We fit driverless trucks into customers' warehouses, one site at a time. Our next sites need a driverless counterbalance forklift, because their pallets have boards underneath that straddle legs can't pass.

1. Carry 3,000 kg, centred 500 mm ahead of the fork face. Don't tip on the level at 1.4 times that moment.
2. Take hook-on forks to ISO 2328 class 3. Our fitters must be able to reset them by hand between 400 and 600 mm centres. Lowered, their top face lies at 65 mm or less.
3. Raise the forks to 2.7 m, at 0.2 m/s or more when laden. Tilt them 1.5° down and 3° back, and shift them 40 mm to each side.
4. Stack at right angles in a 4.0 m aisle, with pallets 1,200 wide and 1,000 deep and 200 mm of clearance. With the forks down, pass a doorway 1.5 m wide and 2.4 m high.
5. Travel at 1.3 m/s empty and 0.9 m/s laden, indoors on dry concrete.
6. Work an 8-hour shift from a 48 V battery: ten pallets an hour, each carried 50 m and lifted to full height, with 50 m back empty.
7. Charge at our docks. Two contacts 90 mm apart, with a pilot contact between them, stand 330 mm above the floor on an arm that reaches out 250 mm.
8. Hold the laden truck on a 5% slope with the power off.
9. Meet ISO 3691-4, with people detected in both directions of travel.
10. Weigh no more than 5.5 t empty, and hang from a crane on four 2 m slings.
11. Let the battery and the drive come out on site with the mast in place.

We expect 40 trucks a year. This is a middle-priced product: cost matters, but downtime costs our customers more. The maker will be a truck builder with cutting, bending, welding, machining and painting in house, and with outside suppliers of castings, forgings, gears, mouldings, hydraulics and electronics.

## Design

**Balance and turning**

The load sets the layout. I put the fork face 250 mm ahead of the load axle, so the load hangs 750 mm out and tips with 3,000 x 0.75 = 2,250 kg m. At 1.4 times, the truck must answer with 3,150 kg m. I estimate 4,600 kg with its centre 900 mm behind the axle, which gives 4,140 kg m, or 1.84 times the load's moment. Steel slabs supply about 1.78 t of that mass. Without them some 2,000 kg m remain and the truck tips. A cast counterweight would need a pattern; at 40 trucks a year I prefer flame-cut slabs, bolted down low in the chassis.

For steering I weigh a rear axle that turns 50° against one driven wheel that turns 90°. With the 1,450 mm wheelbase the first needs about 4.07 m of aisle, which is too much. The second pivots about the middle of the load axle. The bumper's corner then swings at 2.00 m and the pallet's at 1.39 m, so with 200 mm of clearance the aisle is 3.59 m.

Laden, each load wheel carries about 3,150 kg, and 3,290 kg with the forks fully shifted. A taller wheel would push the fork face forward, so I keep 280 mm and make the tread 150 wide, in 95 Shore A polyurethane. I specify 3,600 kg at 4 km/h, which the supplier must confirm. The stub axle is 42CrMo4: 32.3 kN x 79 mm on a 60 mm root gives 120 MPa. Two tapered bearings sit on either side of the tread's middle.

**Mast**

A single stage that lifts 2.7 m would stand taller than the doorway. Two stages with chains at 2:1 turn a 1,480 mm stroke into 2,960 mm, so the forks run from 55 to 3,015 mm. The spare height serves a later site with higher beams. To get the forks that low, the lowest carriage rollers dip into windows in the floor plate.

A mast that tilts at its foot would throw a raised load about 125 mm forward at 2°. I bolt the mast down, brace it to the chassis and tilt only an apron on the carriage, about a shaft 482 mm above the fork blades. The centre of a load 1.2 m tall then moves forward only a few millimetres. The same 80 mm shaft guides the side shift. Two 63 mm cylinders at a 375 mm lever give 37 kN m at 16 MPa, against 19 kN m from the load. The tilt is 2° down and 4° back, the shift 50 mm each way.

Two lift cylinders stand behind the rails and leave the middle open for a scanner. Payload and carriage, doubled by the chains, plus the inner stage make about 70 kN. Two 56 mm bores carry that at 14.2 MPa, under an 18 MPa relief. The 45 mm rod, 1.6 m of it free, buckles at about 160 kN as a pinned column, against 44 kN at relief. A 16 cc pump delivering 34 l/min lifts the forks at 230 mm/s and takes 9 kW of hydraulic power at 16 MPa from a 15 kW motor.

The rollers are the hard spot. The load's 1,036 mm lever about the chains, over rollers 364 mm apart, puts 44 kN on each, carriage included, and about 54 kN at full side shift. On a 37 mm tread that is 840 and 930 MPa of contact pressure. At full lift the mast's own rollers stand only 328 mm apart and carry about 50 kN each, or 60 kN with the forks shifted, which makes 900 and 980 MPa. Makers of mast sections allow about 900 on 450 MPa steel; S355 would stand only about 710. A longer roller base would cost lift or need a taller mast, so I keep this one. The channels must instead be of steel with at least 450 x 980 / 900 = 490 MPa. I take mast steel of 500 MPa, which allows about 1,000; it costs more and is preheated for welding. The separate lips that the top rollers run on are wear steel of 450 HB; the channels' tracks are not.

**Drive and supply**

Steering is hardest with the truck empty, when the drive wheel carries about 2,850 kg, close to the 3,000 kg that its gearbox is rated for. That rests on my estimate of the mass, so this wheel's load must be weighed before release; above 3,000 kg, a pair of rear slabs has to give way to hollow spacers of the same height, since the pump and the tank stand on these stacks. Scrubbing its 142 mm tread takes about 0.6 x 28 kN x 36 mm = 600 N m. A 1 kW servo through 50:1 and a 115:17 gear pair gives 900 N m at 45°/s. The 8 kW traction motor through 30:1 gives 970 N m, or 5.1 kN at the 382 mm wheel, and 1.5 m/s. Its 35 N m brake holds 5.4 kN; the laden truck needs 3.7 kN on 5%. Only the drive wheel brakes: with the forks low and downhill it bears about 1,100 kg, so it needs a grip of 0.34, against about 0.5 for polyurethane on dry concrete.

The battery holds 48 V x 300 Ah = 14.4 kWh. With 2% rolling drag and fair efficiencies a pallet costs about 0.11 kWh, so the shift's 80 pallets take 8.8 kWh, plus about 2 for the electronics.

The truck carries five safety scanners: two stand on the bumper's corners, one looks through the mast and one sits on each leg. Nearer the middle of the bumper, the first two would miss the flanks. From the corners they see past the side walls at about 10°, so level with the load axle their view begins some 320 mm out from the wall. A contact strip guards the rear and flanks. A stop cuts the main contactor, the drives' torque, the brake coil and the valve supply.

**Making, assembly and service**

At this volume nothing earns a mould or a die. The chassis is mostly laser- and plasma-cut S355, bent and welded, and the mast's and drive's seats are milled after welding, when the metal has finished moving. Mast rails and fork bars are sawn stock. Axles, pins and most cylinder parts are turned, and the steering gears hobbed. Covers are sheet, screwed or hinged. I buy the forks, motors, gearbox, slewing bearing, rollers, chains, valves and nearly all the electronics.

Two hoses and two cables run to the carriage over pulleys on the chain sheaves' pins. The steered motor's leads rise in a free arch, which takes the twist.

The chassis is welded and painted first, then takes wheels, ballast, pump, drive unit, tank, battery and electronics. The finished mast comes in from the front, then forks, hoses and covers. In service the battery rolls out through the left door. The drive hangs under one plate on eight M12 screws and lifts out upward, but the covers, the electronics, the oil tank and the hoses across the bay must come out first. A worn drive wheel alone drops out through the floor.

**Check against the brief**

The model that follows doesn't yet detect people beside its front wheels, or close ahead of its middle when the forks are at the bottom; this holds up its release.

- Tipping: ratio 1.84; met by calculation. Carrying 3,000 kg: to be tested. The tyres run at about 91% of their specified load, and near all of it when braking in a turn; the channels' tracks see up to 980 of their 1,000 MPa when the forks are shifted.
- Forks: class 3 bars with notches every 100 mm, lowered top at 55 mm; met. At 400 mm centres the leads of the pallet switches on the forks must be rerouted.
- Lift 3,015 mm at 230 mm/s, tilt 2° and 4°, shift 50 mm; met. The rails' tracks are the main weakness; their life is to be tested.
- Aisle 3.59 m, width 1,336 mm, height 2,160 mm over the navigation lidar; met.
- Speed 1.5 m/s empty and 1.0 m/s laden; met with the forks about 300 mm up. Lower, the carriage hides the middle scanner: the truck creeps forward at 0.3 m/s with the forks at the bottom, and not at all between.
- Shift: about 11 of 14.4 kWh; to be tested.
- Dock contacts at 330 mm, 90 apart, 175 mm inside the bumper; met.
- 5% slope; met by calculation.
- ISO 3691-4: to be tested; people detected in both directions: missed. A load 1,200 wide hides the view ahead from the leg scanners. The safety controller reads the forks' height but not their load, so it bars forward travel at every height from where a pallet leaves the floor to about 300 mm. With the forks below that, the leg scanners see only past the sides of the fork frame, and someone close ahead of its middle can stay hidden while the truck creeps. So can someone beside the front wheels, in a wedge up to 320 mm wide, because the contact strip begins 670 mm behind the load axle. How to watch these two places has to be worked out.
- Mass about 4.6 t; met. Lifting: met by calculation. A front eye sees about 2,030 kg, but if a rear sling hangs slack it bears half the truck, about 2,390 kg along its sling. An M20 eye, rated 2,300, would fall short; these are M24, rated 3,200. Each screws into a 60 x 30 bar under the deck, 30 mm from the side wall. There 22.6 kN x 30 mm = 680 N m bends some 100 mm of the bar at 45 MPa, and I estimate 120 MPa in the wall. A trial lift is to confirm both.
- Battery and drive out with the mast in place; met, though the drive is a long job.
- Cost: not costed.

Three more spots are tight. With the forks tilted down, the fork frame passes the tyres and axle plates by about 9 mm. The tie that holds the chains' fixed ends reaches an estimated 225 MPa at every rated lift; the fatigue life of its welds has to be worked out before release, and the tie made thicker if they fall short. The welds under the lift cylinders should last some 300,000 rated lifts, or 15 years at 80 a day; both estimates need testing.

design.py (build123d, millimetres) builds the pieces and their assembly, and ends with product, the parts list, where each made piece names the folder of its shop programs. Its other words: bodies: what moves as one, the first standing still; joins: how the copies of a body hold; joints: a tree, each at 0 in the pose drawn; stops: copies that meet at the end of a range; loops: pins that close a linkage; couples: gears, screws, belts and cables; rolls: how it runs on the floor; cables: drawn only; order: each copy with the way it comes from, and how far; show: about six seconds of the product at work; along: threaded on before the wire is fixed; carries: the load of its use; yearly: how many are made in a year; spec: the ratings, loads, sizes and flows of such a product; drives: what moves each axis; tools: tool points with their payload. Part 1 of 6:

FILE: design.py
"""Driverless counterbalance forklift, 3 t, with a two-stage mast, fork tilt and side shift.

x runs from the load axle to the rear, y = 0 is the middle of the truck, z = 0 is the floor.
Plates keep the outline of the side or plan view and have their thickness about their own origin.
"""
import math

from build123d import *


SIDES = (-1, 1)  # near (left) side first
PITCH = {3: 0.5, 4: 0.7, 5: 0.8, 6: 1, 8: 1.25, 10: 1.5, 12: 1.75, 16: 2, 20: 2.5, 24: 3}
PASS = {3: 3.4, 4: 4.5, 5: 5.5, 6: 6.6, 8: 9, 10: 11, 12: 13.5, 16: 17.5, 20: 22, 24: 26}
GAP = 0.5  # weld gaps and side play
PRESS, BUSH_PRESS = 0.05, 0.09  # a pressed shaft or cup, and a bronze bush, over its hole
BEARING_FIT = 0.025  # a sheave bearing in its seat, N7, and a roller on its pin, m5


def sin(degrees):
    return math.sin(math.radians(degrees))


def cos(degrees):
    return math.cos(math.radians(degrees))


def grid(us, vs):
    return [(u, v) for u in us for v in vs]


def both(size, middle=0):
    return (middle - size, middle + size)


def circle(diameter, count, start=0):
    return [(diameter / 2 * cos(start + 360 * k / count), diameter / 2 * sin(start + 360 * k / count)) for k in range(count)]


# Chassis
HALF_WIDTH, WALL = 570, 10
INSIDE = HALF_WIDTH - WALL
CLEARANCE, FLOOR_T = 75, 25
FLOOR_Z = CLEARANCE + FLOOR_T
DECK_Z, DECK_FRONT, DECK_REAR = 1275, 735, 1420
REAR_X, REAR_SLOPE = 1733, 19
CORNER_R, CORNER_FLANGE = 30, 100  # the side walls are bent round the rear corners, and butt-welded to the rear wall
BEND_X, BEND_R, REAR_HALF = REAR_X - CORNER_R, CORNER_R - WALL, HALF_WIDTH - CORNER_FLANGE
REAR_Z = DECK_Z - (BEND_X - DECK_REAR) * sin(REAR_SLOPE) / cos(REAR_SLOPE)
WING_X, WING_Z, WING_R = 311, 300, 1800  # the side wall's curved front edge
BROW_Z, CHIN_Z = 1212, 1062
BROW_X, CHIN_X = (WING_X + WING_R - math.sqrt(WING_R**2 - (z - WING_Z) ** 2) for z in (BROW_Z, CHIN_Z))
LEG_BOTTOM, LEG_TOP, LEG_SIDE_T = 85, 265, 6
GUARD_R, GUARD_TIP, GUARD_CORNER = 160, 29, 20  # outer radius, degrees above the axle at which it begins, and radius of its corners
AXLE_PLATE_Y, AXLE_PLATE_T = 425, 30
LEG_Y = AXLE_PLATE_Y + AXLE_PLATE_T
FRONT_X, SKIN = 603, 3  # back of the front wall; thickness of the covers
SILL_T, SILL_TOP, BEAM_T = 20, 300, 60
BULKHEAD_X, BULKHEAD_T = 1180, 15
BAY_X = BULKHEAD_X + BULKHEAD_T
BULKHEAD_PORTS, CHARGE_PORT, WELL_D = grid(both(400), [850]), (-235, 394), 480
ROLLER_WINDOW_X, ROLLER_WINDOW_Y = (178, 315), (158, 300)  # the lowest mast rollers dip into the floor plate
WEB_Y, WEB_T, WEB_TOP = 275, 25, 590
RAIL_X, RAIL_W, RAIL_T = (770, 1400), 60, 30  # bars under the deck
COVER_Z = DECK_Z - 1
EYE_X, EYE_Y, EYE_TURN = (828, 1313), 530, (50, 0)  # the eyes lift the whole truck: with slings of 2 m, 2 t on a front one, and 2.4 t if a rear sling hangs slack
DECK_SCREWS_X = (950, 1190, 1375)
FRONT_SCREWS = grid((-500, -110, 110, 500), (284, 1035))
FRONT_PORTS, PORT_D = grid(both(170), [370]), 70
VENT_Y, VENT_Z, VENT_PITCH, VENT_LENGTHS = 60, 632, 42, (105, 145, 185, 225, 265)
HOOD_SLOTS, HOOD_SLOT = ((455, 122), (345, 70)), (105, 20)  # y and height up the face; length and width
GRILLE_Y, GRILLE_UP = 60, 106
LEDGE_X, LEDGE_OUT, LEDGE_REAR, LEDGE_R = 655, 638, 1908, 170
LEDGE_Z, LEDGE_T, RIM_H, RIM_T, STRIP_W = 112, 6, 22, 5, 30

# Doors, lid and rear covers; the far side repeats the near one
DOOR_X, DOOR_Z, DOOR_W, DOOR_H, DOOR_LAP = 650, 620, 510, 630, 8
HINGE_X, HINGE_OUT, HINGE_Z, HINGE_H = 645, 8, both(216), 80
HINGE_REACH, HINGE_SCREWS = 21, both(24)
WALL_HINGE_SCREWS = [(HINGE_X - HINGE_REACH, DOOR_Z + z + dz) for z in HINGE_Z for dz in HINGE_SCREWS]
LATCH_X, LOCK_Z, LATCH_SCREWS, CAM_Y = 1100, 38, (-10, -50), -WALL - 0.6
STOP_AT = (826, 1163)
STOP_SEAT_D, STOP_PANEL = 56, 5  # a 22 mm operator takes a panel of 1 to 6 mm, so the wall is thinned from inside
LID_REAR, LID_Z, LID_L, LID_HALF, LID_H, LID_T, LID_SLOPE = 1325, 1305, 540, 480, 26, 1.5, 3
LID_PIVOT, LID_HINGES_Y, LID_HINGE_SCREWS = (8, 5), (-380, -150, 150, 380), both(18)
LID_LEAF_X, LID_LEAF_T, LID_FOOT_X = -20, 6, 30
HANDLES, HANDLE_HALF = grid([-220], both(400)), 50
HANDLE_SCREWS = [(x + dx, y) for x, y in HANDLES for dx in both(HANDLE_HALF)]
CURB_X, CURB_HALF = (792, 1298), 474
SLOPE_L, SLOPE_SCREWS = 316, grid((50, 265), both(538))
PANEL_AT, PANEL_CUT, PANEL_SCREWS = 158, (136, 190), grid(both(60), both(106))  # touch panel
KEY_AT, ANTENNA_AT, LAMPS_AT = (PANEL_AT, -190), (PANEL_AT, 190), grid([230], both(350))
HATCH_Z, HATCH = 860, (560, 400)  # service opening in the rear wall
HATCH_SCREWS, FAN_SCREWS = grid(both(295), (-180, 0, 180)), grid(both(52.5), both(52.5))
WHEEL_HATCH_Z, WHEEL_HATCH, WHEEL_COVER_T, WHEEL_COVER_LAP = 350, (300, 420), 6, 24  # opening to the drive wheel and the steering gears
WHEEL_COVER_SCREWS = grid(both((WHEEL_HATCH[0] + WHEEL_COVER_LAP) / 2), (-190, 0, 190))
CHARGE_Z, CHARGE_SCREWS, CHARGE_STUDS = 330, grid(both(95), both(30)), both(45)
SCANNER_X, SCANNER_Y, SCANNER_TURN, SCANNER_SCREWS = 1819, 549, 45, both(62)  # the rear two stand on the bumper's corners and see along the flanks
SCANNER_PORT_Y, SCANNER_PORT_Z = 225, 135
SCANNER_W, SCANNER_EAR = 100, 16
# Three scanners stand inside the chassis and look toward the forks: one low through the mast, and one on each leg, past the fork frame
MAST_SCANNER_X, LEG_SCANNER_X, LEG_SCANNER_Y = 510, 460, 502
LEVEL_T, LEVEL_LIFT, LEVEL_X, LEVEL_STUDS = 6, 12, (-78, 100), [(87, 0), *grid([-64], both(34))]  # each is levelled on three studs
MAST_SCANNER_STUDS, LEG_MID = [(MAST_SCANNER_X + v, -u) for u, v in LEVEL_STUDS], (INSIDE + LEG_Y) / 2

# Load wheels
WHEEL_D, HUB_D, WHEEL_GAP = 280, 230, 5
WHEEL_W = 150
AXLE_Z, WHEEL_Y, GUARD_W = WHEEL_D / 2, LEG_Y + WHEEL_GAP, WHEEL_GAP + WHEEL_W
TAPER_BORE, TAPER_OD, TAPER_W, TAPER_AT = 50, 80, 24, (32, 100)  # bearings 33010, one on each side of the tread's middle
HUB_MOUTH_D, HUB_MOUTH_L = 84, 20  # the inner cup and the seal pass freely up to their seat
AXLE_D, AXLE_THREAD, LOCKNUT_W = 62, 45, 10  # locknut KM9
AXLE_FLANGE_D, AXLE_FLANGE_T, AXLE_BOLTS = 116, 15, circle(92, 6)
CAP_D, CAP_T, CAP_SCREWS = 160, 6, circle(130, 4, 45)

# Ballast and battery
SLAB_X, SLAB_HALF, SLAB_T, SLAB_COUNT = (668, 1168), 495, 110, 2
SLAB_BOLTS, SLAB_TOP = grid((693, 1143), both(445)), FLOOR_Z + SLAB_T * SLAB_COUNT
BLOCK_X, BLOCK_Y, BLOCK_L, BLOCK_W, BLOCK_T, BLOCK_COUNT = 1460, 430, 500, 236, 125, 4
BLOCK_RODS, BLOCK_TOP = both(210), FLOOR_Z + BLOCK_T * BLOCK_COUNT
BATTERY_X, BATTERY, BATTERY_BOLTS = 905, (430, 740, 440), grid(both(150), both(392))
BATTERY_EAR, BATTERY_SIGNAL = 42, (185, 60)
CHARGE_SOCKET, SOCKET_OUT, CHARGE_PLUG, PLUG_NOSE = (940, 600), 20, (56, 80, 26), 16  # the charge socket faces the near door: x and z; its plug: width, length and height
BED_H, BED_RAIL_H, BED_HALF, BED_RAIL_W, BED_Y = 30, 22, 173, 20, (-555, 422)  # the battery rolls out through the near door
BED_ROLLER_D, BED_AXLE_D, BED_ROLLERS_Y = 28, 8, range(-525, 326, 170)
BED_SCREWS, CHOCK_W = grid(both(BED_HALF + BED_RAIL_W / 2), both(290)), 40
BED_AXLE_Z, BATTERY_Z = BED_H - BED_ROLLER_D / 2, SLAB_TOP + BED_H

# Drive and steering
WHEELBASE, DRIVE_D, DRIVE_W = 1450, 382, 142
DRIVE_Z, DRIVE_BOLTS = DRIVE_D / 2, circle(100, 6)
GEARBOX_TOP, BEVEL_RATIO, INPUT_MODULE, INPUT_TEETH, LAYSHAFT_TEETH = 500, 5, 2, 18, 107
LAYSHAFT_Y, SPUR_CASE_D = INPUT_MODULE * (INPUT_TEETH + LAYSHAFT_TEETH) / 2, 250
MODULE, RING_TEETH, PINION_TEETH, GEAR_T, BACKLASH = 4, 115, 17, 34.5, 0.3
SLEW_BORE, SLEW_RACE, SLEW_OD, SLEW_H = 290, 359, 430, 55
SLEW_INNER_BOLTS, SLEW_OUTER_BOLTS = circle(324, 12, 15), circle(396, 12, 15)
PILOT_PLAY, GEAR_RECESS, PLATE_RECESS = 0.2, 4.5, 3  # pilots and recesses centre gearbox, ring gear, bearing and plate on one another
SLEW_Z, SLEW_INNER_OD, SLEW_WELL_D = GEARBOX_TOP + GEAR_T - GEAR_RECESS, SLEW_RACE - 2, 350
SLEW_TOP = WEB_TOP + PLATE_RECESS - SLEW_Z
GEAR_HOLDS, DRIVE_PLATE_HOLDS = circle(404, 6), grid((-215, 240), both(150))  # hold ring and plate down while they are milled
STEER_RANGE, STEER_STOP, LUG_HALF_ANGLE, STEER_LUG_H, STEER_STOP_T = 90, 95, 20, 50, 20
LUG_BOLTS, STOP_BOLTS = SLEW_INNER_BOLTS[8:10], SLEW_OUTER_BOLTS[1:5]  # lug and stop share bolts of the bearing
DRIVE_PLATE_T, DRIVE_PLATE_BOLTS = 30, grid((-200, -70, 60, 215), both(WEB_Y + WEB_T / 2))
DRIVE_PLATE_TOP = WEB_TOP + DRIVE_PLATE_T
MOTOR_TOP, MOTOR_BOLTS = 850, circle(252, 4, 45)
BRAKE_H, BRAKE_SCREWS, ENCODER_SCREWS = 50, circle(145, 3, 90), circle(76, 2)
STEER_ANGLE, STEER_REACH = -60, MODULE * (RING_TEETH + PINION_TEETH) / 2
STEER_SCREWS, STEER_SEAT_D, STEER_SHAFT, KEY_W = grid(both(43), both(43)), 90, 25, 8
PINION_Z, PINION_W, KEY_REACH = GEARBOX_TOP - 2, 38, STEER_SHAFT / 2 + 3.3
HOME_Y, HOME_Z, SENSOR_L = LAYSHAFT_Y + SPUR_CASE_D / 2 + 3, 450, 45  # the home switch sees the gearbox across 3 mm
DRIVE_PLATE_PORTS = grid([190], [235])

# Hydraulic unit
STAND_T, STAND_H, STAND_HALF, STAND_FOOT, STAND_W = 10, 190, 150, 245, 230
PUMP_FLANGE, PUMP_MOTOR_BOLTS, PUMP_BOLTS = 15, grid(both(90), both(90)), circle(104, 2)
TANK_HALF, TANK_H, TANK_W = 170, 450, 224
TANK_OPENING, TANK_SCREWS, GASKET_T, GASKET_GAP = (288, 172), grid((-157, 0, 157), both(99)), 2.5, 2
MANIFOLD_X, MANIFOLD_H, MANIFOLD_SCREWS = -70, 80, grid(both(55), both(45))
MANIFOLD_L, MANIFOLD_W, RETURN_X, BREATHER_AT = 140, 120, -40, (32, -20)  # the manifold's return port and the filter's inlet both face inboard
FILTER_AT, FILTER_BOWL, FILTER_FLANGE_T, FILTER_INLET, FILTER_SCREWS = (105, 20), 58, 8, 45, circle(96, 2, 45)
FITTING_STUD, FITTING_L = 16, 30
SUCTION_X, SUCTION_Z, DRAIN_AT, SOCKET_L = 120, STAND_H - 75, (-65, 30), 20  # the pump's inlet lies level with the tank's outlet
SUCTION_THREAD, SUCTION_BORE, SUCTION_TAIL, SUCTION_SOCKET_D, DRAIN_SOCKET_D = 48, 32, 36, 60, 32
PORT_THREAD, PORT_PITCH = 22, 1.5

# Electrics; a unit has a place (u, v), a size (along u, along v, height) and a screw size
HEAT_T, HEAT_Z, HEAT_HALF = 8, (650, 1045), 310
HEAT_SCREWS = grid(both(295), (670, 1025))
POWER_UNITS = {
    "Traction drive": ((150, 955), (200, 150, 70), 6),
    "Pump drive": ((-135, 930), (230, 200, 80), 6),
    "Steering drive": ((165, 770), (150, 110, 50), 6),
    "Contactor": ((-10, 740), (70, 70, 80), 6),
    "Main fuse": ((-170, 740), (110, 40, 45), 6),
}
TRAY_T, TRAY_HALF, TRAY_RIM, TRAY_PORTS = 4, 470, 28, ((720, -370), (720, 370), (1090, 60))  # two ports for cables, and the far one for air
TRAY_SCREWS = grid((FRONT_X + BEAM_T / 2, BULKHEAD_X + BULKHEAD_T / 2), both(400))
TRAY_UNITS = {
    "Navigation computer": ((900, -290), (150, 220, 60), 4),
    "Safety controller": ((900, -20), (110, 120, 85), 4),
    "Network switch": ((1090, -330), (70, 110, 35), 4),
    "Wireless client": ((1090, -150), (70, 100, 35), 4),
    "Converter": ((1085, 300), (100, 160, 45), 4),
    "Terminal strip": ((750, 60), (45, 260, 45), 4),
    "Horn": ((715, -190), (60, 80, 80), 4),
    "Valve relay": ((745, 260), (45, 90, 85), 4),
    "Brake relay": ((1075, 160), (45, 90, 85), 4),
}
SOCKETS = {  # on top of the units
    "Traction drive": grid([60], (-20, 0, 20)),
    "Pump drive": grid([70], (-20, 0, 20)),
    "Steering drive": [(0, 20), (50, 20)],
    "Contactor": [(0, 0)],
    "Main fuse": [(40, 0)],
    "Navigation computer": [(-50, 80), (-35, 60), (50, 85), (50, -60), (50, 40), (50, 10), (50, -90)],
    "Safety controller": [(-35, -15), (-35, 15), (-35, 40), (10, 28), (10, 48), (35, -45), (35, -20), (35, 0), (-35, -45), (-12, -45), (35, 20), (35, 42), (-12, 45),
                          (10, -25), (10, -8)],
    "Network switch": grid(both(15), (-40, -15, 10, 35)),
    "Wireless client": grid([0], both(25)) + [(22, 0)],
    "Converter": [(20, -40), (-20, 65), (20, -65)],
    "Terminal strip": grid([0], range(-110, 111, 20)),
    "Horn": [(0, 0)],
    "Valve relay": grid([0], both(25)),
    "Brake relay": grid([0], (-28, 0, 28)),
}
EAR, EAR_T, PLUG = 10, 5, (16, 14, 10)
CLEAT_X, CLEAT_Y, CLEAT_H, CLEAT_SCREWS = (1163, 1255), (80, 206), 20, grid([1172], (100, 186))  # grips the leads from the steered unit
CLEAT_LEADS_X, CLEAT_LEADS = 1240, ((92, 6), (106, 5), (128, 14), (160, 14), (192, 14))  # y and diameter
BRAKE_LEAD_X = 1207  # the brake's lead comes back up through the cleat here, on its way to the relay
BOARD_AT, BOARD, BOARD_T, BOARD_LIFT = (895, 260), (150, 100), 1.6, 10
BOARD_SCREWS = grid((-70, 0, 70), both(45))
TERMINALS = {"supply": (-62, 25), "bus": (-62, -20), "lift valves": (-25, 38), "carriage valves": (25, 38), "horn": (62, 20), "fan": (62, -20),
             "valve relay": (57, 38)}

# Mast, drawn with the inner stage lifted by RAISED
RAISED, STROKE = 170, 1480
RAIL_DEPTH, RAIL_WALL = 160, 18
OUTER_X, OUTER_Y, OUTER_FLANGE, OUTER_Z = 250, 313, 57, (102, 2015)
INNER_X, INNER_Y, INNER_FLANGE, INNER_Z = 228, 253, 57, (273, 2185)
OUTER_BACK, INNER_BACK = OUTER_X + RAIL_DEPTH / 2, INNER_X + RAIL_DEPTH / 2
NOTCH_Z, TOP_ROLLER_Z, FOOT_ROLLER_Z = 1840, 1950, 312
LIP_W, LIP_Z, LIP_BEVEL = 39, 430, 8
ROLLER_D, ROLLER_BORE, ROLLER_SPAN = 123.8, 55, 42  # rollers come in graded sizes and are picked to suit the rail
SHANK_D, SHANK_PLAY, SHANK_BEVEL, PIN_COLLAR_D = 60, 0.1, 10, 68  # a roller's pin goes right through its rail or plate
ADJUSTER_D = 20  # the side roller's adjusting screw is reached through the pin
ROLLER_SEAT, ROLLER_SHIM, ROLLER_PIN_L = 6, 2, 34  # shims under the hubs set the side play of the welded stages
FACING_W, FACING_T, OUTER_FACING_Z, INNER_FACING_Z = 40, 8, (235, 480), (280, 462)
INNER_TIE_T, INNER_TIE_H, INNER_TIES_Z = 15, 100, (280, 1010, 1595)
TIE_T, TIE_H, TIE_BEND_R, TIES_Z, TIE_X, TIE_BACK, TIE_BACK_Y = 15, 90, 35, (500, 1416), (290, 402), 478, 196
BAND_Z, BAND_T, BAND_Y, BAND_X = 1965, 45, 338, (190, 505)
FOOT_PLATE_T, FOOT_PLATE_BACK = 45, 440
FOOT_EAR_Y, FOOT_BEVEL = OUTER_Y - OUTER_FLANGE - 4, 20  # where the foot plate's ears begin, and their weld bevels
SEAT_X, SEAT_T, SEAT_TOP, FOOT_H, FOOT_Y = (160, 320), 110, 260, 48, 402
FOOT_BOLTS = grid(both(45, sum(SEAT_X) / 2), [362])
BRACE_X, BRACE_Z, BRACE_T, RIB_T = 182, (920, 1057), 20, 10
BRACE_MID = sum(BRACE_Z) / 2
LUG_X, LUG_H, BRACE_BOLTS_X, SHIM_T = 527, 56, (548, 578), 1
LUGS_Z = (BRACE_Z[0] + LUG_H / 2, BRACE_Z[1] - LUG_H / 2)
SHELF_T, SHELF_Z = 25, TIES_Z[1] + TIE_H
HOSE_CLAMP_H, HOSE_CLAMP_SCREWS = 20, grid([0], both(27))
LIDAR_X, LIDAR_Y, BRACKET_L, BRACKET_H = 402, -300, 140, 95
BRACKET_SCREWS, LIDAR_SCREWS = grid(both(45), [-320]), grid(both(20), [-280])
TEE_SCREWS, WIRE_X, WIRE_SCREWS = grid(both(22), [TIES_Z[0] + TIE_H / 2]), 180, both(58)

# Lift cylinders and chains
CYLINDER_X, CYLINDER_Y, BARREL_OD, BORE, ROD_D = 374, 218, 70, 56, 45
CYLINDER_Z, CYLINDER_FOOT_H, SPIGOT_D, PORT_Z = OUTER_Z[0] + FOOT_PLATE_T, 73, 24, 35
PORT_FACE, PORT_FLAT_H = BARREL_OD / 2 - 4, 36  # flat seat of the ISO 9974-1 port
BARREL_BEVEL = 6  # on the foot, for the barrel's butt weld
PISTON_BOLT_Z, BONDED_SEAL_T = 22, 2
PISTON_H, PISTON_SOCKET, PISTON_LOW = 70, 10, CYLINDER_Z + CYLINDER_FOOT_H + 10
PISTON_HIGH = PISTON_LOW + STROKE + PISTON_H
LEAD_IN, LEAD_IN_L, FUNNEL_L = 0.5, 2, 3  # barrel mouth, rod ends and the collar's funnel, so that the seals pass uncut
SEAL_GROOVE, TAPES_Z, TAPE_W, TAPE_T = (19, 28), (4, 46), 9.7, 1.5
WIPER_Z, GLAND_BUSH_OD, GLAND_BUSH_L = 5, 50, 20
VENT_THREAD, VENT_Z_COLLAR, COLLAR_THREAD_END = 5, 22, 29  # the cylinder breathes through its collar, clear of the seal's way
BARREL_L, COLLAR_OD, COLLAR_H, COLLAR_LAP, GLAND_THREAD = 1575, 80, 55, 15, 64
COLLAR_Z = CYLINDER_Z + CYLINDER_FOOT_H + BARREL_L - COLLAR_LAP
CLAMP_Z, CLAMP_HALF, CLAMP_T = SHELF_Z + SHELF_T + 22, BARREL_OD / 2 + 4, 12
HEAD_T, HEAD_BACK, PAD_T, PAD_H = 30, 420, 20, 100
HEAD_Z = INNER_Z[1] - HEAD_T
HEAD_SCREWS_Y = both(12, INNER_Y - INNER_FLANGE / 2)
SHEAVE_X, SHEAVE_Z, CHAIN_Y, CHAIN_R = 366, 2062, 138, 80
SHEAVE_W, CHEEK_T, CHEEK_SPAN = 44, 20, 48
SHEAVE_BORE, SHEAVE_OD, SHEAVE_BEARING_W = 40, 68, 38  # bearing NNF 5008
PULLEY_W, HOSE_PITCH, WASHER_T = 36, 16, 5
CHEEK_BORE, SHEAVE_PIN_L = SHEAVE_BORE + 0.1, 2 * CHEEK_T + CHEEK_SPAN + PULLEY_W + 2 * GAP
PULLEY_Y = CHAIN_Y - CHEEK_SPAN / 2 - CHEEK_T - GAP - PULLEY_W / 2
ANCHOR_STUD, ANCHOR_HEAD = 105, 50

# Carriage, tilting apron and side shifter
PLATE_Y, PLATE_T = INNER_Y - RAIL_WALL - ROLLER_SPAN, 30  # outer face of the roller plates
PLATE_X, PLATE_Z, HEEL_Z, ROLLERS_Z = (-40, 287), (460, 890), 436, (482, 846)
NOSE_X, NOSE_H, STOP_GAP, STOP_SIZE = 304, 40, 5, (16, 30, 60)  # at full lift the plates' noses stay just under the stop blocks
PLATE_HOLDS = ((-25, 835), (180, 620), (180, 740))  # hold the plate down while it is bored
SHAFT_X, SHAFT_Z, SHAFT_D, SHAFT_HALF, BUSH_OD, EYE_R = -95, 877, 80, 370, 90, 62
RIB_GAP, THRUST_OD, THRUST_T, THRUST_PLAY = 5, 110, 3, 0.2  # the apron clears the carriage by more than both weldments stray; washers and shims locate it
CROSS_X, CROSS_T, TILT_Y, TILT_Z = (200, 304), 50, 110, 502
CARRIAGE_TIE_X, CARRIAGE_TIE_T, CARRIAGE_TIE_Z = (15, 215), 20, 858
CLEVIS_REACH, CLEVIS_T, CLEVIS_SPAN, PIN_D = 35, 15, 31, 25
FLAG_T, FLAG_REACH, FLAG_SPIGOT = 5, 23, 16
TILT_RANGE, SHIFT = (-2, 4), 50
VALVE_AT, VALVE_SIZE, VALVE_SCREWS, VALVE_COILS = (254, 28), (92, 164, 70), grid([0], both(70)), grid([-10], (-35, 5))
JUNCTION_AT, JUNCTION_SIZE, JUNCTION_SCREWS = (268, -80), (64, 44, 52), grid([-25], both(14))
ETHERNET_AT, ETHERNET_SIZE, ETHERNET_SCREWS, ETHERNET_PORTS = (80, -112), (120, 60, 30), grid(both(52), [0]), grid(range(-30, 31, 20), [0])
FORK_FACE, FORK_T, FORK_W, FORK_L, FORK_Y, BLADE_Z, FORK_TOP = -250, 45, 120, 1000, 300, 395, 965
BAR_X, BAR_T, BAR_H, BAR_HALF, POST_W, POST_D = FORK_FACE + FORK_T, 40, 100, 475, 25, 40
BAR_SEAM_Y, BAR_SEAM_W, BAR_SEAM_DEPTH = 85, 4, 1
BAR_TOP, BAR_SPAN, HOOK_LIP, HOOK_STEP = 918, 508, 21.5, 16  # ISO 2328 class 3
BAR_MID, BAR_BACK, BAR_BOTTOM = BAR_X + BAR_T / 2, BAR_X + BAR_T, BAR_TOP - BAR_SPAN
UPRIGHT_Y, UPRIGHT_W, UPRIGHT_BEVEL, UPRIGHT_LEAD_Z = 145, 60, 16, 740  # inboard of the hangers, so that the apron's windows stay open
NOTCH_W, NOTCHES_Y, DROP_W = 19, range(-400, 401, 100), 110  # a fork's lower hook passes through the wide notch
PAD_SLIDE_T, PAD_SLIDE, PAD_SLIDE_AT, PAD_SLIDE_SCREWS = 8, (370, 36), (210, 490), (-150, 0, 150)
PAD_WEAR = 2  # the screw heads lie so far under the pad's face
APRON_X, APRON_T, APRON_HALF, APRON_Z, APRON_RAIL = BAR_BACK + PAD_SLIDE_T + 0.3, 30, 410, (470, 812), 560
APRON_BACK, RIB_Y, RIB_BORE = APRON_X + APRON_T, PLATE_Y + RIB_GAP, SHAFT_D + 0.05
STIFFENER_W, STIFFENER_Z = 60, (530, 555)
DIAMOND_AT, DIAMOND = (292, 645), (48, 88)
TILT_FRONT, TILT_REAR = APRON_BACK + CLEVIS_REACH, CROSS_X[0] - CLEVIS_REACH
HANGER_Y, SHIFTER_AT, SHIFT_LUG_Y, SHIFT_LUG_T = FORK_Y, (-90, 765), 57, 45
SHIFTER_OD, SHIFTER_BORE, SHIFTER_ROD, SHIFTER_PORT, SHIFTER_PORTS = 75, 63, 32, 48, (45, 165)
KEEPER_Y, KEEPER_Z, KEEPER_L, KEEPER_SCREWS = 328, 450, 55, both(16)
KEEPER_HALF, KEEPER_SPAN, KEEPER_SLOT, KEEPER_STEP = 30, (-18, 42), APRON_BACK + GAP - BAR_BACK, APRON_Z[0] - 2 - KEEPER_Z
HOOP_W, HOOP_T, HOOP_Z, MID_RAIL_Z = 45, 10, (437, 1400), 1075
HOOP_X, HOOP_Y, HOOP_BOLTS_Z = BAR_BACK - HOOP_W / 2, BAR_HALF + POST_W, (732, 864)
SLATS_Y = range(-390, 391, 130)
ARM_Y, ARM_LIFT, GUIDE, GUIDE_WALL, GUIDE_X, ARM, ARM_X = 180, 15, 35, 3, (-277, -20), 28, (-400, -70)
ARM_Z, ARM_SCREWS_X = HOOP_Z[1] + ARM_LIFT + GUIDE / 2, (-254, -230, -122, -88)
CAMERA_AT, CAMERA_HALF, VISOR_T, VISOR_H = (-212, 1480), 48, 2, 66
HUB_AT, HUB_SIZE, HUB_SCREWS = (BAR_BACK + 3, -25), (40, 150, 22), grid([-13], both(66))  # the sensor hub hangs under the upper bar and comes out forward
HUB_TOP = BAR_TOP - BAR_H
HUB_BOTTOM = HUB_TOP - HUB_SIZE[2]
LEAD_X = ARM_X[0] + 50
SWITCH_W, SWITCH_SCREWS, PADDLE_AT, PADDLE_L, PADDLE_LEAN = 50, grid([-221], (450, 490)), (-226, 526), 158, 42
SWITCH_Y = FORK_Y - (FORK_W + SWITCH_W) / 2  # on the inner side of each fork


# Features. An axis names the sketch plane across it: "X" has (y, z), "Y" has (x, z), "Z" has (x, y).
WAY = {"X": Vector(1, 0, 0), "Y": Vector(0, 1, 0), "Z": Vector(0, 0, 1)}
CUT = Mode.SUBTRACT


def point(axis, at, level):
    return Vector({"X": (level, *at), "Y": (at[0], level, at[1]), "Z": (*at, level)}[axis])


def outline(axis, corners, level=0):
    """A face through corners (u, v); a third number rounds that corner."""
    spots, runs = [point(axis, c[:2], level) for c in corners], []
    for k, corner in enumerate(corners):
        here = spots[k]
        if len(corner) < 3 or not corner[2]:
            runs.append([here])
            continue
        back, on = (spots[k - 1] - here).normalized(), (spots[(k + 1) % len(spots)] - here).normalized()
        half = math.acos(back.dot(on)) / 2
        tangent, rise = corner[2] / math.tan(half), corner[2] / math.sin(half) - corner[2]
        runs.append([here + back * tangent, here + (back + on).normalized() * rise, here + on * tangent])
    edges = []
    for run, following in zip(runs, runs[1:] + runs[:1]):
        if len(run) == 3:
            edges.append(Edge.make_three_point_arc(*run))
        if (following[0] - run[-1]).length > 1e-6:
            edges.append(Edge.make_line(run[-1], following[0]))
    return Face(Wire(edges))


def prism(axis, corners, start, end, mode=Mode.ADD):
    extrude(outline(axis, corners, start), amount=end - start, dir=WAY[axis], mode=mode)


def rectangle(us, vs, radius=0):
    return [(us[0], vs[0], radius), (us[1], vs[0], radius), (us[1], vs[1], radius), (us[0], vs[1], radius)]


def mirrored(half):
    """An outline that is symmetric about v = 0, from its upper half."""
    return half + [(c[0], -c[1], *c[2:]) for c in reversed(half)]


def block(xs, ys, zs, mode=Mode.ADD):
    prism("Z", rectangle(xs, ys), *zs, mode=mode)


def fold(axis, path, thickness, radius, start, end):
    """A bent strip. The path runs along one face, the metal lies to its left, and radius is the inside one."""
    ways = [(Vector(b) - Vector(a)).normalized() for a, b in zip(path, path[1:])]
    near, far = [], []
    for k, corner in enumerate(path):
        before, after = ways[max(k - 1, 0)], ways[min(k, len(ways) - 1)]
        left = Vector(-before.Y - after.Y, before.X + after.X) * (thickness / (1 + before.dot(after)))
        turn = before.cross(after).Z
        radii = (0, 0) if abs(turn) < 1e-9 else (radius + thickness, radius) if turn > 0 else (radius, radius + thickness)
        near.append((*corner, radii[0]))
        far.append((corner[0] + left.X, corner[1] + left.Y, radii[1]))
    prism(axis, near + far[::-1], start, end)


def spin(profile, axis="Z", at=((0, 0),), mode=Mode.ADD):
    """A profile of (radius, level) revolved about the axis, once at each place."""
    for u, v in at:
        centre, across = point(axis, (u, v), 0), point(axis, (1, 0), 0)
        face = Face(Wire.make_polygon([centre + across * r + WAY[axis] * level for r, level in profile]))
        revolve(face, Axis(centre, WAY[axis]), mode=mode)


def boss(axis, diameter, start, end, at=((0, 0),), mode=Mode.ADD):
    with Locations(*[Plane(point(axis, p, (start + end) / 2), z_dir=WAY[axis]).location for p in at]):
        Cylinder(diameter / 2, abs(end - start), mode=mode)


def hole(axis, diameter, start, end, at=((0, 0),)):
    boss(axis, diameter, start, end, at, CUT)


def blind_tap(axis, size, face, end, at=((0, 0),), pitch=None):
    """A thread from face to end; the core hole runs three pitches on and ends in the drill's point."""
    pitch, way = pitch or PITCH[size], math.copysign(1, end - face)
    core, floor = (size - pitch) / 2, end + way * 3 * pitch
    spin([(0, face), (size / 2, face), (size / 2, end), (core, end), (core, floor), (0, floor + way * core * 0.6)], axis, at, CUT)


def countersunk(axis, size, face, back, at=((0, 0),), below=0):
    """A hole for an ISO 10642 screw, whose head may lie below the face."""
    head, shank = size * 1.12 + below, PASS[size] / 2
    spin([(0, face), (head, face), (shank, face + math.copysign(head - shank, back - face)), (shank, back), (0, back)], axis, at, CUT)


def sector(inner, outer, middle, half, height):
    """A piece of a ring about z, so many degrees to each side of its middle."""
    end = outline("Y", rectangle((inner, outer), (0, height))).rotate(Axis.Z, middle - half)
    revolve(end, Axis.Z, 2 * half)


def ring(inner, outer, start, end, edge=0):
    """The profile of a ring, with its outer edges broken."""
    rim = [(outer / 2 - edge, start), (outer / 2, start + edge), (outer / 2, end - edge), (outer / 2 - edge, end)] if edge else [(outer / 2, start), (outer / 2, end)]
    return [(inner / 2, start), *rim, (inner / 2, end)]


def hexagon(flats):
    return circle(flats / cos(30), 6)


def gear_face(module, teeth, level=0):
    """An involute spur gear, 20 degrees, with a gap on +x."""
    pitch_r = module * teeth / 2
    base, tip, root = pitch_r * cos(20), pitch_r + module, pitch_r - 1.25 * module
    involute = lambda r: math.degrees(math.tan(a := math.acos(min(base / r, 1))) - a)
    half = lambda r: 90 / teeth - math.degrees(BACKLASH / 2 / pitch_r) + involute(pitch_r) - involute(r)
    low = max(base, root + 0.75 * module)
    rounding = module * (1 if base > root else 0.45)  # the hob leaves a wider fillet on a small wheel
    fillet_points = [(low, half(low))] + [(r := root + up * module, half(r) + math.degrees(out * rounding / r)) for up, out in ((0.45, 0.025), (0.19, 0.11), (0.05, 0.24), (0, 0.39))]
    foot = fillet_points[-1][1]
    radii = [low + (tip - low) * (k / 5) ** 1.5 for k in range(6)]
    polar = lambda r, a: Vector(r * cos(a), r * sin(a), level)
    edges = []
    for k in range(teeth):
        mid, step = (k + 0.5) * 360 / teeth, 360 / teeth
        for side in SIDES:
            edges.append(Edge.make_spline([polar(r, mid + side * half(r)) for r in radii]))
            edges.append(Edge.make_spline([polar(r, mid + side * angle) for r, angle in fillet_points]))
        edges.append(Edge.make_three_point_arc(*(polar(tip, mid + s * half(tip)) for s in (-1, 0, 1))))
        edges.append(Edge.make_three_point_arc(polar(root, mid + foot), polar(root, mid + step / 2), polar(root, mid + step - foot)))
    return Face(Wire(edges))


def toward(at, way):
    """A place whose +z points the given way."""
    return Plane(at, z_dir=way).location


def heads(axis, sign, level, at):
    """Places of screws whose heads bear at that level and look along the axis (sign 1) or against it."""
    return [toward(point(axis, p, level), WAY[axis] * sign) for p in at]


def shifted(at, u=0, v=0):
    return [(a + u, b + v) for a, b in at]


def unit_screws(size):
    """A boxed unit has an ear at each end along u; wide ones take four screws."""
    return grid(both(size[0] / 2 + EAR), both(size[1] / 2 - 15) if size[1] > 125 else [0])


def table_screws(units):
    return [p for at, size, _ in units.values() for p in shifted(unit_screws(size), *at)]


# Frames that several pieces share
LID_FRAME = Pos(LID_REAR, 0, LID_Z) * Rot(0, LID_SLOPE, 0)
LID_AXIS = (LID_FRAME * Pos(LID_PIVOT[0], 0, LID_PIVOT[1])).position
SLOPE_FRAME = Pos(DECK_REAR + 1, 0, COVER_Z) * Rot(0, REAR_SLOPE, 0)
DRIVE_FRAME = Pos(WHEELBASE, 0, 0)
STEER_FRAME = Rot(0, 0, STEER_ANGLE) * Pos(STEER_REACH, 0, 0)
PINION_TURN = 180 + 180 / PINION_TEETH + STEER_ANGLE * RING_TEETH / PINION_TEETH  # a tooth in the ring gear's gap
STAND_FRAME, TANK_FRAME = (Pos(BLOCK_X, s * BLOCK_Y, BLOCK_TOP) for s in SIDES)
TANK_TOP = STAND_T + TANK_H
TANK_RIM_TOP = TANK_TOP - STAND_T - GASKET_GAP
FLIPS = (Rot(180, 0, 0), Location())  # turns a piece of the far side over to the near side


# ---------------------------------------------------------------- Chassis weldment

def guard_point(degrees, radius=GUARD_R):
    return (radius * cos(degrees), AXLE_Z + radius * sin(degrees))


def guard_reach(z, radius=GUARD_R):
    return math.sqrt(radius**2 - (z - AXLE_Z) ** 2)


def make_side_wall():
    with BuildPart() as wall:
        with BuildSketch(Plane.XZ) as side:
            with BuildLine():
                Polyline((WING_X, WING_Z), (WING_X, CLEARANCE), (BEND_X, CLEARANCE), (BEND_X, REAR_Z), (DECK_REAR, DECK_Z), (DECK_FRONT, DECK_Z), (BROW_X, BROW_Z))
                RadiusArc((BROW_X, BROW_Z), (WING_X, WING_Z), -WING_R)
            make_face()
            fillet(side.vertices().filter_by_position(Axis.Y, REAR_Z + 1, DECK_Z + 1), 20)
        extrude(amount=WALL / 2, both=True)
        fold("Z", [(BEND_X - WALL, -WALL / 2), (REAR_X, -WALL / 2), (REAR_X, CORNER_FLANGE - WALL / 2)], WALL, BEND_R, CLEARANCE, REAR_Z)
        prism("Y", rectangle((DOOR_X + DOOR_LAP, DOOR_X + DOOR_W - DOOR_LAP), both(DOOR_H / 2 - DOOR_LAP, DOOR_Z), 8), -WALL, WALL, CUT)
        hole("Y", PORT_THREAD + GAP, -WALL, WALL, [STOP_AT])
        hole("Y", STOP_SEAT_D, STOP_PANEL - WALL / 2, WALL, [STOP_AT])
        hole("Y", 5, -WALL, WALL, WALL_HINGE_SCREWS)
    return wall.part


def make_side_wall_right():
    with BuildPart() as wall:
        add(mirror(make_side_wall(), Plane.XZ, mode=Mode.PRIVATE))
    return wall.part


def make_leg_side():
    """Closes the leg, and stands a little back from the side wall."""
    heel = (guard_reach(LEG_TOP), LEG_TOP)
    with BuildPart() as plate:
        with BuildSketch(Plane.XZ):
            with BuildLine():
                Polyline((GUARD_R, AXLE_Z), (GUARD_R, LEG_BOTTOM), (WING_X, LEG_BOTTOM), (WING_X, LEG_TOP), heel)
                RadiusArc(heel, (GUARD_R, AXLE_Z), GUARD_R)
            make_face()
        extrude(amount=LEG_SIDE_T / 2, both=True)
    return plate.part


def make_floor():
    with BuildPart() as floor:
        prism("Z", mirrored([(GUARD_R + GAP, INSIDE), (REAR_X - WALL, INSIDE, BEND_R)]), 0, FLOOR_T)
        hole("Z", WELL_D, 0, FLOOR_T, [(WHEELBASE, 0)])  # a worn drive wheel drops out through its well
        for s in SIDES:
            prism("Z", rectangle(ROLLER_WINDOW_X, [s * y for y in ROLLER_WINDOW_Y], 12), 0, FLOOR_T, CUT)
        blind_tap("Z", 8, FLOOR_T, FLOOR_T - 14, MAST_SCANNER_STUDS)
        blind_tap("Z", 6, FLOOR_T, FLOOR_T - 16, [(WIRE_X, 0)])
        hole("Z", 20, 0, FLOOR_T, SLAB_BOLTS + shifted(grid(BLOCK_RODS, both(BLOCK_Y)), BLOCK_X))
    return floor.part


def make_axle_plate():
    tip, heel = guard_point(180 - GUARD_TIP), (guard_reach(LEG_TOP), LEG_TOP)
    with BuildPart() as plate:
        with BuildSketch(Plane.XZ):
            with BuildLine():
                Polyline(tip, (tip[0], 120), (-70, CLEARANCE), (GUARD_R - 2, CLEARANCE), (GUARD_R - 2, FLOOR_Z), (FRONT_X, FLOOR_Z), (FRONT_X, LEG_TOP), heel)
                ThreePointArc(heel, guard_point(90), tip)
            make_face()
        extrude(amount=AXLE_PLATE_T / 2, both=True)
        hole("Y", AXLE_D, -AXLE_PLATE_T, AXLE_PLATE_T, [(0, AXLE_Z)])
        hole("Y", 12, -AXLE_PLATE_T, AXLE_PLATE_T, shifted(AXLE_BOLTS, 0, AXLE_Z))
    return plate.part


def make_wheel_guard():
    inner = GUARD_R - WALL
    with BuildPart() as guard:
        with BuildSketch(Plane.XZ):
            with BuildLine():
                ThreePointArc(guard_point(0), guard_point(90), guard_point(180 - GUARD_TIP))
                Line(guard_point(180 - GUARD_TIP), guard_point(180 - GUARD_TIP, inner))
                ThreePointArc(guard_point(180 - GUARD_TIP, inner), guard_point(90, inner), guard_point(0, inner))
                Polyline(guard_point(0, inner), (inner, CLEARANCE), (GUARD_R, CLEARANCE), guard_point(0))
            make_face()
        extrude(amount=GUARD_W / 2, both=True)
        fillet(guard.faces().filter_by(GeomType.PLANE).sort_by(Axis.X)[0].edges().sort_by(SortBy.LENGTH)[:2], GUARD_CORNER)
    return guard.part


def make_leg_top():
    with BuildPart() as top:
        block((guard_reach(LEG_TOP - WALL) + GAP, FRONT_X), both((INSIDE - LEG_Y) / 2), both(WALL / 2))
        hole("Z", 8, -WALL, WALL, shifted(LEVEL_STUDS, LEG_SCANNER_X, LEG_SCANNER_Y - LEG_MID))
    return top.part


def make_mast_seat():
    """The block inside each leg that the mast's foot is bolted to; both tops are milled level after welding."""
    with BuildPart() as seat:
        block(both((SEAT_X[1] - SEAT_X[0]) / 2 - GAP), (AXLE_PLATE_Y - SEAT_T - FOOT_BOLTS[0][1], AXLE_PLATE_Y - FOOT_BOLTS[0][1]), (FLOOR_Z - SEAT_TOP, 0))
        blind_tap("Z", 20, 0, -40, [(x - sum(SEAT_X) / 2, 0) for x, _ in FOOT_BOLTS])
    return seat.part


def make_sill():
    with BuildPart() as sill:
        block((0, SILL_T), both(INSIDE), (FLOOR_Z, SILL_TOP))
        hole("X", 6, 0, SILL_T, [p for p in FRONT_SCREWS if p[1] < SILL_TOP])
    return sill.part


def make_front_beam():
    """Takes the mast braces' pull across to the side walls"""
    with BuildPart() as beam:
        block((0, BEAM_T), both(INSIDE), BRACE_Z)
        blind_tap("X", 6, 0, 14, [p for p in FRONT_SCREWS if p[1] > SILL_TOP])
        blind_tap("Z", 6, BRACE_Z[1], BRACE_Z[1] - 14, [(x - FRONT_X, y) for x, y in TRAY_SCREWS if x < BULKHEAD_X])
    return beam.part


def make_brace_lug():
    with BuildPart() as lug:
        block((LUG_X, FRONT_X), both(BRACE_T / 2), both(LUG_H / 2))
        hole("Y", PASS[12], -BRACE_T, BRACE_T, grid(BRACE_BOLTS_X, [0]))
    return lug.part


def make_brace_shim():
    """Picked in thickness to fill the gap between brace and lug"""
    with BuildPart() as shim:
        prism("Y", rectangle((LUG_X + 4, FRONT_X - 10), both(LUG_H / 2 - 2), 4), *both(SHIM_T / 2))
        hole("Y", PASS[12], -SHIM_T, SHIM_T, grid(BRACE_BOLTS_X, [0]))
    return shim.part


def make_bulkhead():
    """Parts the battery bay from the drive bay"""
    with BuildPart() as bulkhead:
        block((0, BULKHEAD_T), both(INSIDE), (FLOOR_Z, BRACE_Z[1]))
        hole("X", 100, 0, BULKHEAD_T, BULKHEAD_PORTS)
        hole("X", 56, 0, BULKHEAD_T, [CHARGE_PORT])
        hole("X", 8, 0, BULKHEAD_T, HEAT_SCREWS)
        blind_tap("Z", 6, BRACE_Z[1], BRACE_Z[1] - 14, [(x - BULKHEAD_X, y) for x, y in TRAY_SCREWS if x > BULKHEAD_X])
    return bulkhead.part


def make_drive_web():
    """Carries the drive plate; both tops are milled level and tapped after welding"""
    with BuildPart() as web:
        block((BAY_X, REAR_X - WALL), both(WEB_T / 2), (FLOOR_Z, WEB_TOP))
        blind_tap("Z", 12, WEB_TOP, WEB_TOP - 30, [(WHEELBASE + x, 0) for x, y in DRIVE_PLATE_BOLTS if y > 0])
        hole("Y", 12, -WEB_T, WEB_T, [(WHEELBASE, HOME_Z)])
    return web.part

def make_rear_wall():
    """With the two service openings and the scanners' ports"""
    with BuildPart() as wall:
        block((-WALL, 0), both(REAR_HALF), (CLEARANCE, REAR_Z))
        prism("X", rectangle(both(HATCH[0] / 2), both(HATCH[1] / 2, HATCH_Z), 20), -WALL, 0, CUT)
        prism("X", rectangle(both(WHEEL_HATCH[0] / 2), both(WHEEL_HATCH[1] / 2, WHEEL_HATCH_Z), 20), -WALL, 0, CUT)
        hole("X", 6, -WALL, 0, shifted(HATCH_SCREWS, 0, HATCH_Z) + shifted(WHEEL_COVER_SCREWS, 0, WHEEL_HATCH_Z))
        hole("X", 30, -WALL, 0, grid(both(SCANNER_PORT_Y), [SCANNER_PORT_Z]))
    return wall.part


def make_top_rail():
    with BuildPart() as rail:
        block(RAIL_X, both(RAIL_W / 2), both(RAIL_T / 2))
        hole("Z", 24, -RAIL_T, RAIL_T, grid(EYE_X, [EYE_Y - INSIDE + RAIL_W / 2]))
        hole("Z", 8, -RAIL_T, RAIL_T, grid(DECK_SCREWS_X, [0]))
    return rail.part


def make_cleat():
    """Carries the rear cover"""
    with BuildPart() as cleat:
        block((15, SLOPE_L - 20), both(INSIDE - SLOPE_SCREWS[1][1]), (-WALL, 0))
        hole("Z", 6, -WALL, 0, [(x, 0) for x, y in SLOPE_SCREWS if y > 0])
    return cleat.part


def make_ledge():
    with BuildPart() as ledge:
        prism("Z", [(LEDGE_X, HALF_WIDTH), (LEDGE_X, LEDGE_OUT), (LEDGE_REAR, LEDGE_OUT, LEDGE_R), (LEDGE_REAR, 0), (REAR_X, 0), (REAR_X, HALF_WIDTH, CORNER_R)], *both(LEDGE_T / 2))
        hole("Z", 6, -LEDGE_T, LEDGE_T, [(SCANNER_X - y * sin(SCANNER_TURN), SCANNER_Y + y * cos(SCANNER_TURN)) for y in SCANNER_SCREWS])
    return ledge.part


def make_ledge_rim():
    with BuildPart() as rim:
        fold("Z", [(LEDGE_REAR, GAP), (LEDGE_REAR, LEDGE_OUT), (LEDGE_X, LEDGE_OUT)], RIM_T, LEDGE_R - RIM_T, *both(RIM_H / 2))
    return rim.part


def make_safety_edge():
    out, high = 0.2 + STRIP_W, (RIM_H + LEDGE_T) / 2
    with BuildPart() as edge:
        fold("Z", [(LEDGE_REAR + out, GAP), (LEDGE_REAR + out, LEDGE_OUT + out), (LEDGE_X + 15, LEDGE_OUT + out)], STRIP_W, LEDGE_R + 0.2, -high, high)
        fillet([e for e in edge.edges() if abs(e.center().Z) > high - 0.1 and e.length > 100 and
                (e.bounding_box().max.X > LEDGE_REAR + out - 1 or e.bounding_box().max.Y > LEDGE_OUT + out - 1)], high - 2)
    return edge.part


# ---------------------------------------------------------------- Covers

def make_front_wall():
    with BuildPart() as wall:
        block((-SKIN, 0), both(INSIDE - 1), (LEG_TOP + 1, BRACE_Z[1]))
        with BuildSketch(Plane.YZ):
            for row, length in enumerate(VENT_LENGTHS):
                with Locations(*grid(both(VENT_Y + length / 2), [VENT_Z + row * VENT_PITCH])):
                    SlotOverall(length, 16)
            with Locations(*grid(both(OUTER_Y + 1.5 * BRACE_T), [BRACE_Z[1]])):
                Rectangle(BRACE_T + 24, 2 * (BRACE_Z[1] - BRACE_Z[0] + 12))
        extrude(amount=-SKIN, mode=CUT)
        hole("X", PORT_D, -SKIN, 0, FRONT_PORTS)
        hole("X", PASS[6], -SKIN, 0, FRONT_SCREWS)
    return wall.part


def make_hood():
    chin, brow = (CHIN_X + 1, CHIN_Z), (BROW_X + 2, BROW_Z - 1)
    up = Vector(brow[0] - chin[0], 0, brow[1] - chin[1])
    face = Plane((chin[0], 0, chin[1]), x_dir=(0, 1, 0), z_dir=Vector(0, 1, 0).cross(up))
    with BuildPart() as hood:
        fold("Y", [(DECK_REAR - 2, COVER_Z), (DECK_FRONT + 1, COVER_Z), brow, chin, (FRONT_X - 5, CHIN_Z)], SKIN, 4, *both(INSIDE - 1))
        with BuildSketch(face):
            with Locations(*[(s * y, v) for y, v in HOOD_SLOTS for s in SIDES]):
                SlotOverall(*HOOD_SLOT)
            for row in range(4):  # the horn's grille: two diamonds of slots
                with Locations(*grid(both(GRILLE_Y), both(8 + 11 * row, GRILLE_UP))):
                    SlotOverall(68 - 18 * row, 5)
        extrude(amount=2 * SKIN, both=True, mode=CUT)
        levels = (COVER_Z - SKIN, COVER_Z)
        prism("Z", rectangle((CURB_X[0] + 12, CURB_X[1] - 5), both(CURB_HALF - 12), 10), *levels, CUT)
        hole("Z", PASS[24], *levels, grid(EYE_X, both(EYE_Y)))
        hole("Z", PASS[8], *levels, grid(DECK_SCREWS_X, both(INSIDE - RAIL_W / 2)))
        hole("Z", PASS[5], *levels, [(LID_AXIS.X + LID_FOOT_X, y + dy) for y in LID_HINGES_Y for dy in LID_HINGE_SCREWS])
    return hood.part


def make_curb():
    """The wedge-shaped upstand that the lid closes on."""
    height = lambda x: LID_Z - COVER_Z - LID_T / cos(LID_SLOPE) + (LID_REAR - x) * sin(LID_SLOPE) / cos(LID_SLOPE)
    front, rear = CURB_X
    knee, top = front + 12, height(front + 12)
    with BuildPart() as curb:
        fold("Z", [(rear, CURB_HALF), (front, CURB_HALF), (front, -CURB_HALF), (rear, -CURB_HALF)], SKIN, SKIN, 0, top)
        prism("Y", [(knee, top), (rear, height(rear)), (rear, top)], *both(CURB_HALF), CUT)
    return curb.part


def make_lid():
    corner = 2 * LID_T + GAP
    with BuildPart() as lid:
        fold("Y", [(0, -LID_H), (0, 0), (-LID_L, 0), (-LID_L, -LID_H)], LID_T, LID_T, *both(LID_HALF - corner))
        fold("X", [(LID_HALF, -LID_H), (LID_HALF, 0), (-LID_HALF, 0), (-LID_HALF, -LID_H)], LID_T, LID_T, corner - LID_L, -corner)
        hole("Z", PASS[5], -LID_T, 0, HANDLE_SCREWS)
        hole("Z", PASS[5], -LID_T, 0, [(LID_LEAF_X, y + dy) for y in LID_HINGES_Y for dy in LID_HINGE_SCREWS])
        hole("X", 7, -LID_L, LID_T - LID_L, grid((-300, 0, 300), [-16]))  # for lashing the lid down in transport
        hole("Y", 7, *both(LID_HALF), grid((-430, -150), [-16]))
    return lid.part


def make_lid_hinge_foot():
    drop = COVER_Z - LID_AXIS.Z
    with BuildPart() as foot:
        block((-4, LID_FOOT_X + 9), both(28), (drop, drop + 5))
        block((-4, -2), both(28), (drop, -7))
        for s in SIDES:
            prism("Y", [(-4, drop), (14, drop), (4, 4, 3), (-4, 4, 3)], s * 16, s * 28)
        boss("Y", 5, -16, 16)
        hole("Z", PASS[5], drop, drop + 5, grid([LID_FOOT_X], LID_HINGE_SCREWS))
    return foot.part


def make_lid_hinge_leaf():
    x, z = LID_PIVOT
    with BuildPart() as leaf:
        block((LID_LEAF_X - x - 9, -8), both(28), (-z, LID_LEAF_T - z))
        block((-8, 0), both(15.8), (-z, LID_LEAF_T - z))
        boss("Y", 11, *both(15.8))
        block((0, 15), both(15.8), both(2))  # the tail that stops it upright
        hole("Y", 5, -16, 16)
        hole("Z", 5, -z, LID_LEAF_T - z, grid([LID_LEAF_X - x], LID_HINGE_SCREWS))
    return leaf.part


def make_handle():
    with BuildPart() as handle:
        with BuildLine(Plane.YZ):
            FilletPolyline((-HANDLE_HALF, 0), (-HANDLE_HALF, 28), (HANDLE_HALF, 28), (HANDLE_HALF, 0), radius=12)
        with BuildSketch(), Locations((0, -HANDLE_HALF)):
            Circle(5)
        sweep()
        hole("Z", 5, 0, 12, grid([0], both(HANDLE_HALF)))
    return handle.part


def make_rear_cover():
    with BuildPart() as cover:
        prism("Z", mirrored([(0, INSIDE - 1), (SLOPE_L, INSIDE - 1, BEND_R)]), -SKIN, 0)
        prism("Z", rectangle(both(PANEL_CUT[0] / 2, PANEL_AT), both(PANEL_CUT[1] / 2), 3), -SKIN, 0, CUT)
        hole("Z", PASS[6], -SKIN, 0, SLOPE_SCREWS)
        hole("Z", PASS[4], -SKIN, 0, shifted(PANEL_SCREWS, PANEL_AT))
        hole("Z", PORT_THREAD + GAP, -SKIN, 0, [KEY_AT, ANTENNA_AT, *LAMPS_AT])
    return cover.part


def make_service_cover():
    """Fan outlet in the middle and air inlets at the sides"""
    with BuildPart() as cover:
        prism("Z", rectangle(both(HATCH[0] / 2 + 30), both(HATCH[1] / 2 + 15), 10), 0, SKIN)
        with BuildSketch():
            with GridLocations(0, 14, 1, 7):
                SlotOverall(88, 7)
            with GridLocations(360, 30, 2, 9):
                SlotOverall(120, 7)
        extrude(amount=SKIN, mode=CUT)
        hole("Z", PASS[6], 0, SKIN, HATCH_SCREWS)
        hole("Z", PASS[4], 0, SKIN, FAN_SCREWS)
    return cover.part


def make_wheel_cover():
    """Comes off to reach the wheel bolts, the steering gears and the home switch; it carries the charging contacts"""
    with BuildPart() as cover:
        prism("Z", rectangle(*(both(size / 2 + WHEEL_COVER_LAP) for size in WHEEL_HATCH), 10), 0, WHEEL_COVER_T)
        hole("Z", PASS[6], 0, WHEEL_COVER_T, WHEEL_COVER_SCREWS)
        hole("Z", 6, 0, WHEEL_COVER_T, shifted(CHARGE_SCREWS, 0, CHARGE_Z - WHEEL_HATCH_Z))
        hole("Z", 30, 0, WHEEL_COVER_T, grid((0, *CHARGE_STUDS), [CHARGE_Z - WHEEL_HATCH_Z]))
    return cover.part


def make_door():
    """About the hinge line, with +y outward from the side wall."""
    with BuildPart() as door:
        prism("Y", rectangle((DOOR_X - HINGE_X, DOOR_X + DOOR_W - HINGE_X), both(DOOR_H / 2), 3), 0, SKIN)
        hole("Y", PASS[5], 0, SKIN, [(HINGE_REACH, z + dz) for z in HINGE_Z for dz in HINGE_SCREWS])
        hole("Y", 23, 0, SKIN, [(LATCH_X - HINGE_X, LOCK_Z)])
        hole("Y", PASS[4], 0, SKIN, grid([LATCH_X - HINGE_X], LATCH_SCREWS))
    return door.part


def make_door_hinge_fixed():
    with BuildPart() as leaf:
        block((-HINGE_REACH - 9, -5), (0, HINGE_OUT), both(HINGE_H / 2))
        for s in SIDES:
            block((-5, 0), (4, HINGE_OUT), (s * 20, s * HINGE_H / 2))
            boss("Z", 9.6, s * 20, s * HINGE_H / 2, [(0, HINGE_OUT)])
        boss("Z", 5, -20, 20, [(0, HINGE_OUT)])
        countersunk("Y", 5, HINGE_OUT, 0, grid([-HINGE_REACH], HINGE_SCREWS))
    return leaf.part


def make_door_hinge_moving():
    with BuildPart() as leaf:
        block((5, HINGE_REACH + 9), (SKIN, HINGE_OUT), both(HINGE_H / 2))
        block((0, 5), (4, HINGE_OUT), both(19.9))
        boss("Z", 9.6, -19.9, 19.9, [(0, HINGE_OUT)])
        hole("Z", 5.1, -20, 20, [(0, HINGE_OUT)])
        countersunk("Y", 5, HINGE_OUT, SKIN, grid([HINGE_REACH], HINGE_SCREWS))
    return leaf.part


def make_latch_case():
    with BuildPart() as case:
        prism("Y", rectangle(both(16), both(70), 15), SKIN, SKIN + 9)
        prism("Y", rectangle(both(10), (-62, LOCK_Z - 18), 8), SKIN + 8.2, SKIN + 9, CUT)  # the flush grip
        boss("Y", 22, -WALL + 2, SKIN, [(0, LOCK_Z)])
        hole("Y", 12.1, -WALL, SKIN + 9, [(0, LOCK_Z)])
        hole("Y", 18.2, SKIN + 5, SKIN + 9, [(0, LOCK_Z)])
        hole("Y", 4, SKIN, SKIN + 7, grid([0], LATCH_SCREWS))
    return case.part


def make_latch_barrel():
    seat = CAM_Y
    with BuildPart() as barrel:
        spin([(0, seat), (6, seat), (6, SKIN + 5.1), (9, SKIN + 5.1), (9, SKIN + 9), (0, SKIN + 9)], "Y")
        boss("Y", 16, seat, 1.9 - WALL)
        block(both(3.5), (seat - SKIN + 0.2, seat), both(3.5))
        block(both(1), (SKIN + 5.5, SKIN + 9), both(4), CUT)
        hole("Y", 5, seat - SKIN, seat + 9)
    return barrel.part


def make_latch_cam():
    """Turns behind the edge of the door opening"""
    with BuildPart() as cam:
        prism("Y", rectangle((-11, DOOR_X + DOOR_W - LATCH_X), both(10), 6), -SKIN, 0)
        block(both(3.6), (-SKIN, 0), both(3.6), CUT)
    return cam.part


def make_eye_bolt():
    """Grade 80, M24; its ring swivels into the sling's line, and is drawn as one with its bolt"""
    with BuildPart() as eye:
        spin([(0, -30), (12, -30), (12, 0), (24, 0), (24, 7), (14, 18), (0, 18)])
        with Locations((0, 0, 50)):
            Torus(33, 9, rotation=(90, 0, 0))
    return eye.part


def make_stop_button():
    with BuildPart() as button:
        spin([(0, -20), (11, -20), (11, 0), (15, 0), (15, 10), (9, 12), (9, 18), (20, 20), (20, 27), (16, 31), (8, 33), (0, 33)])
    return button.part
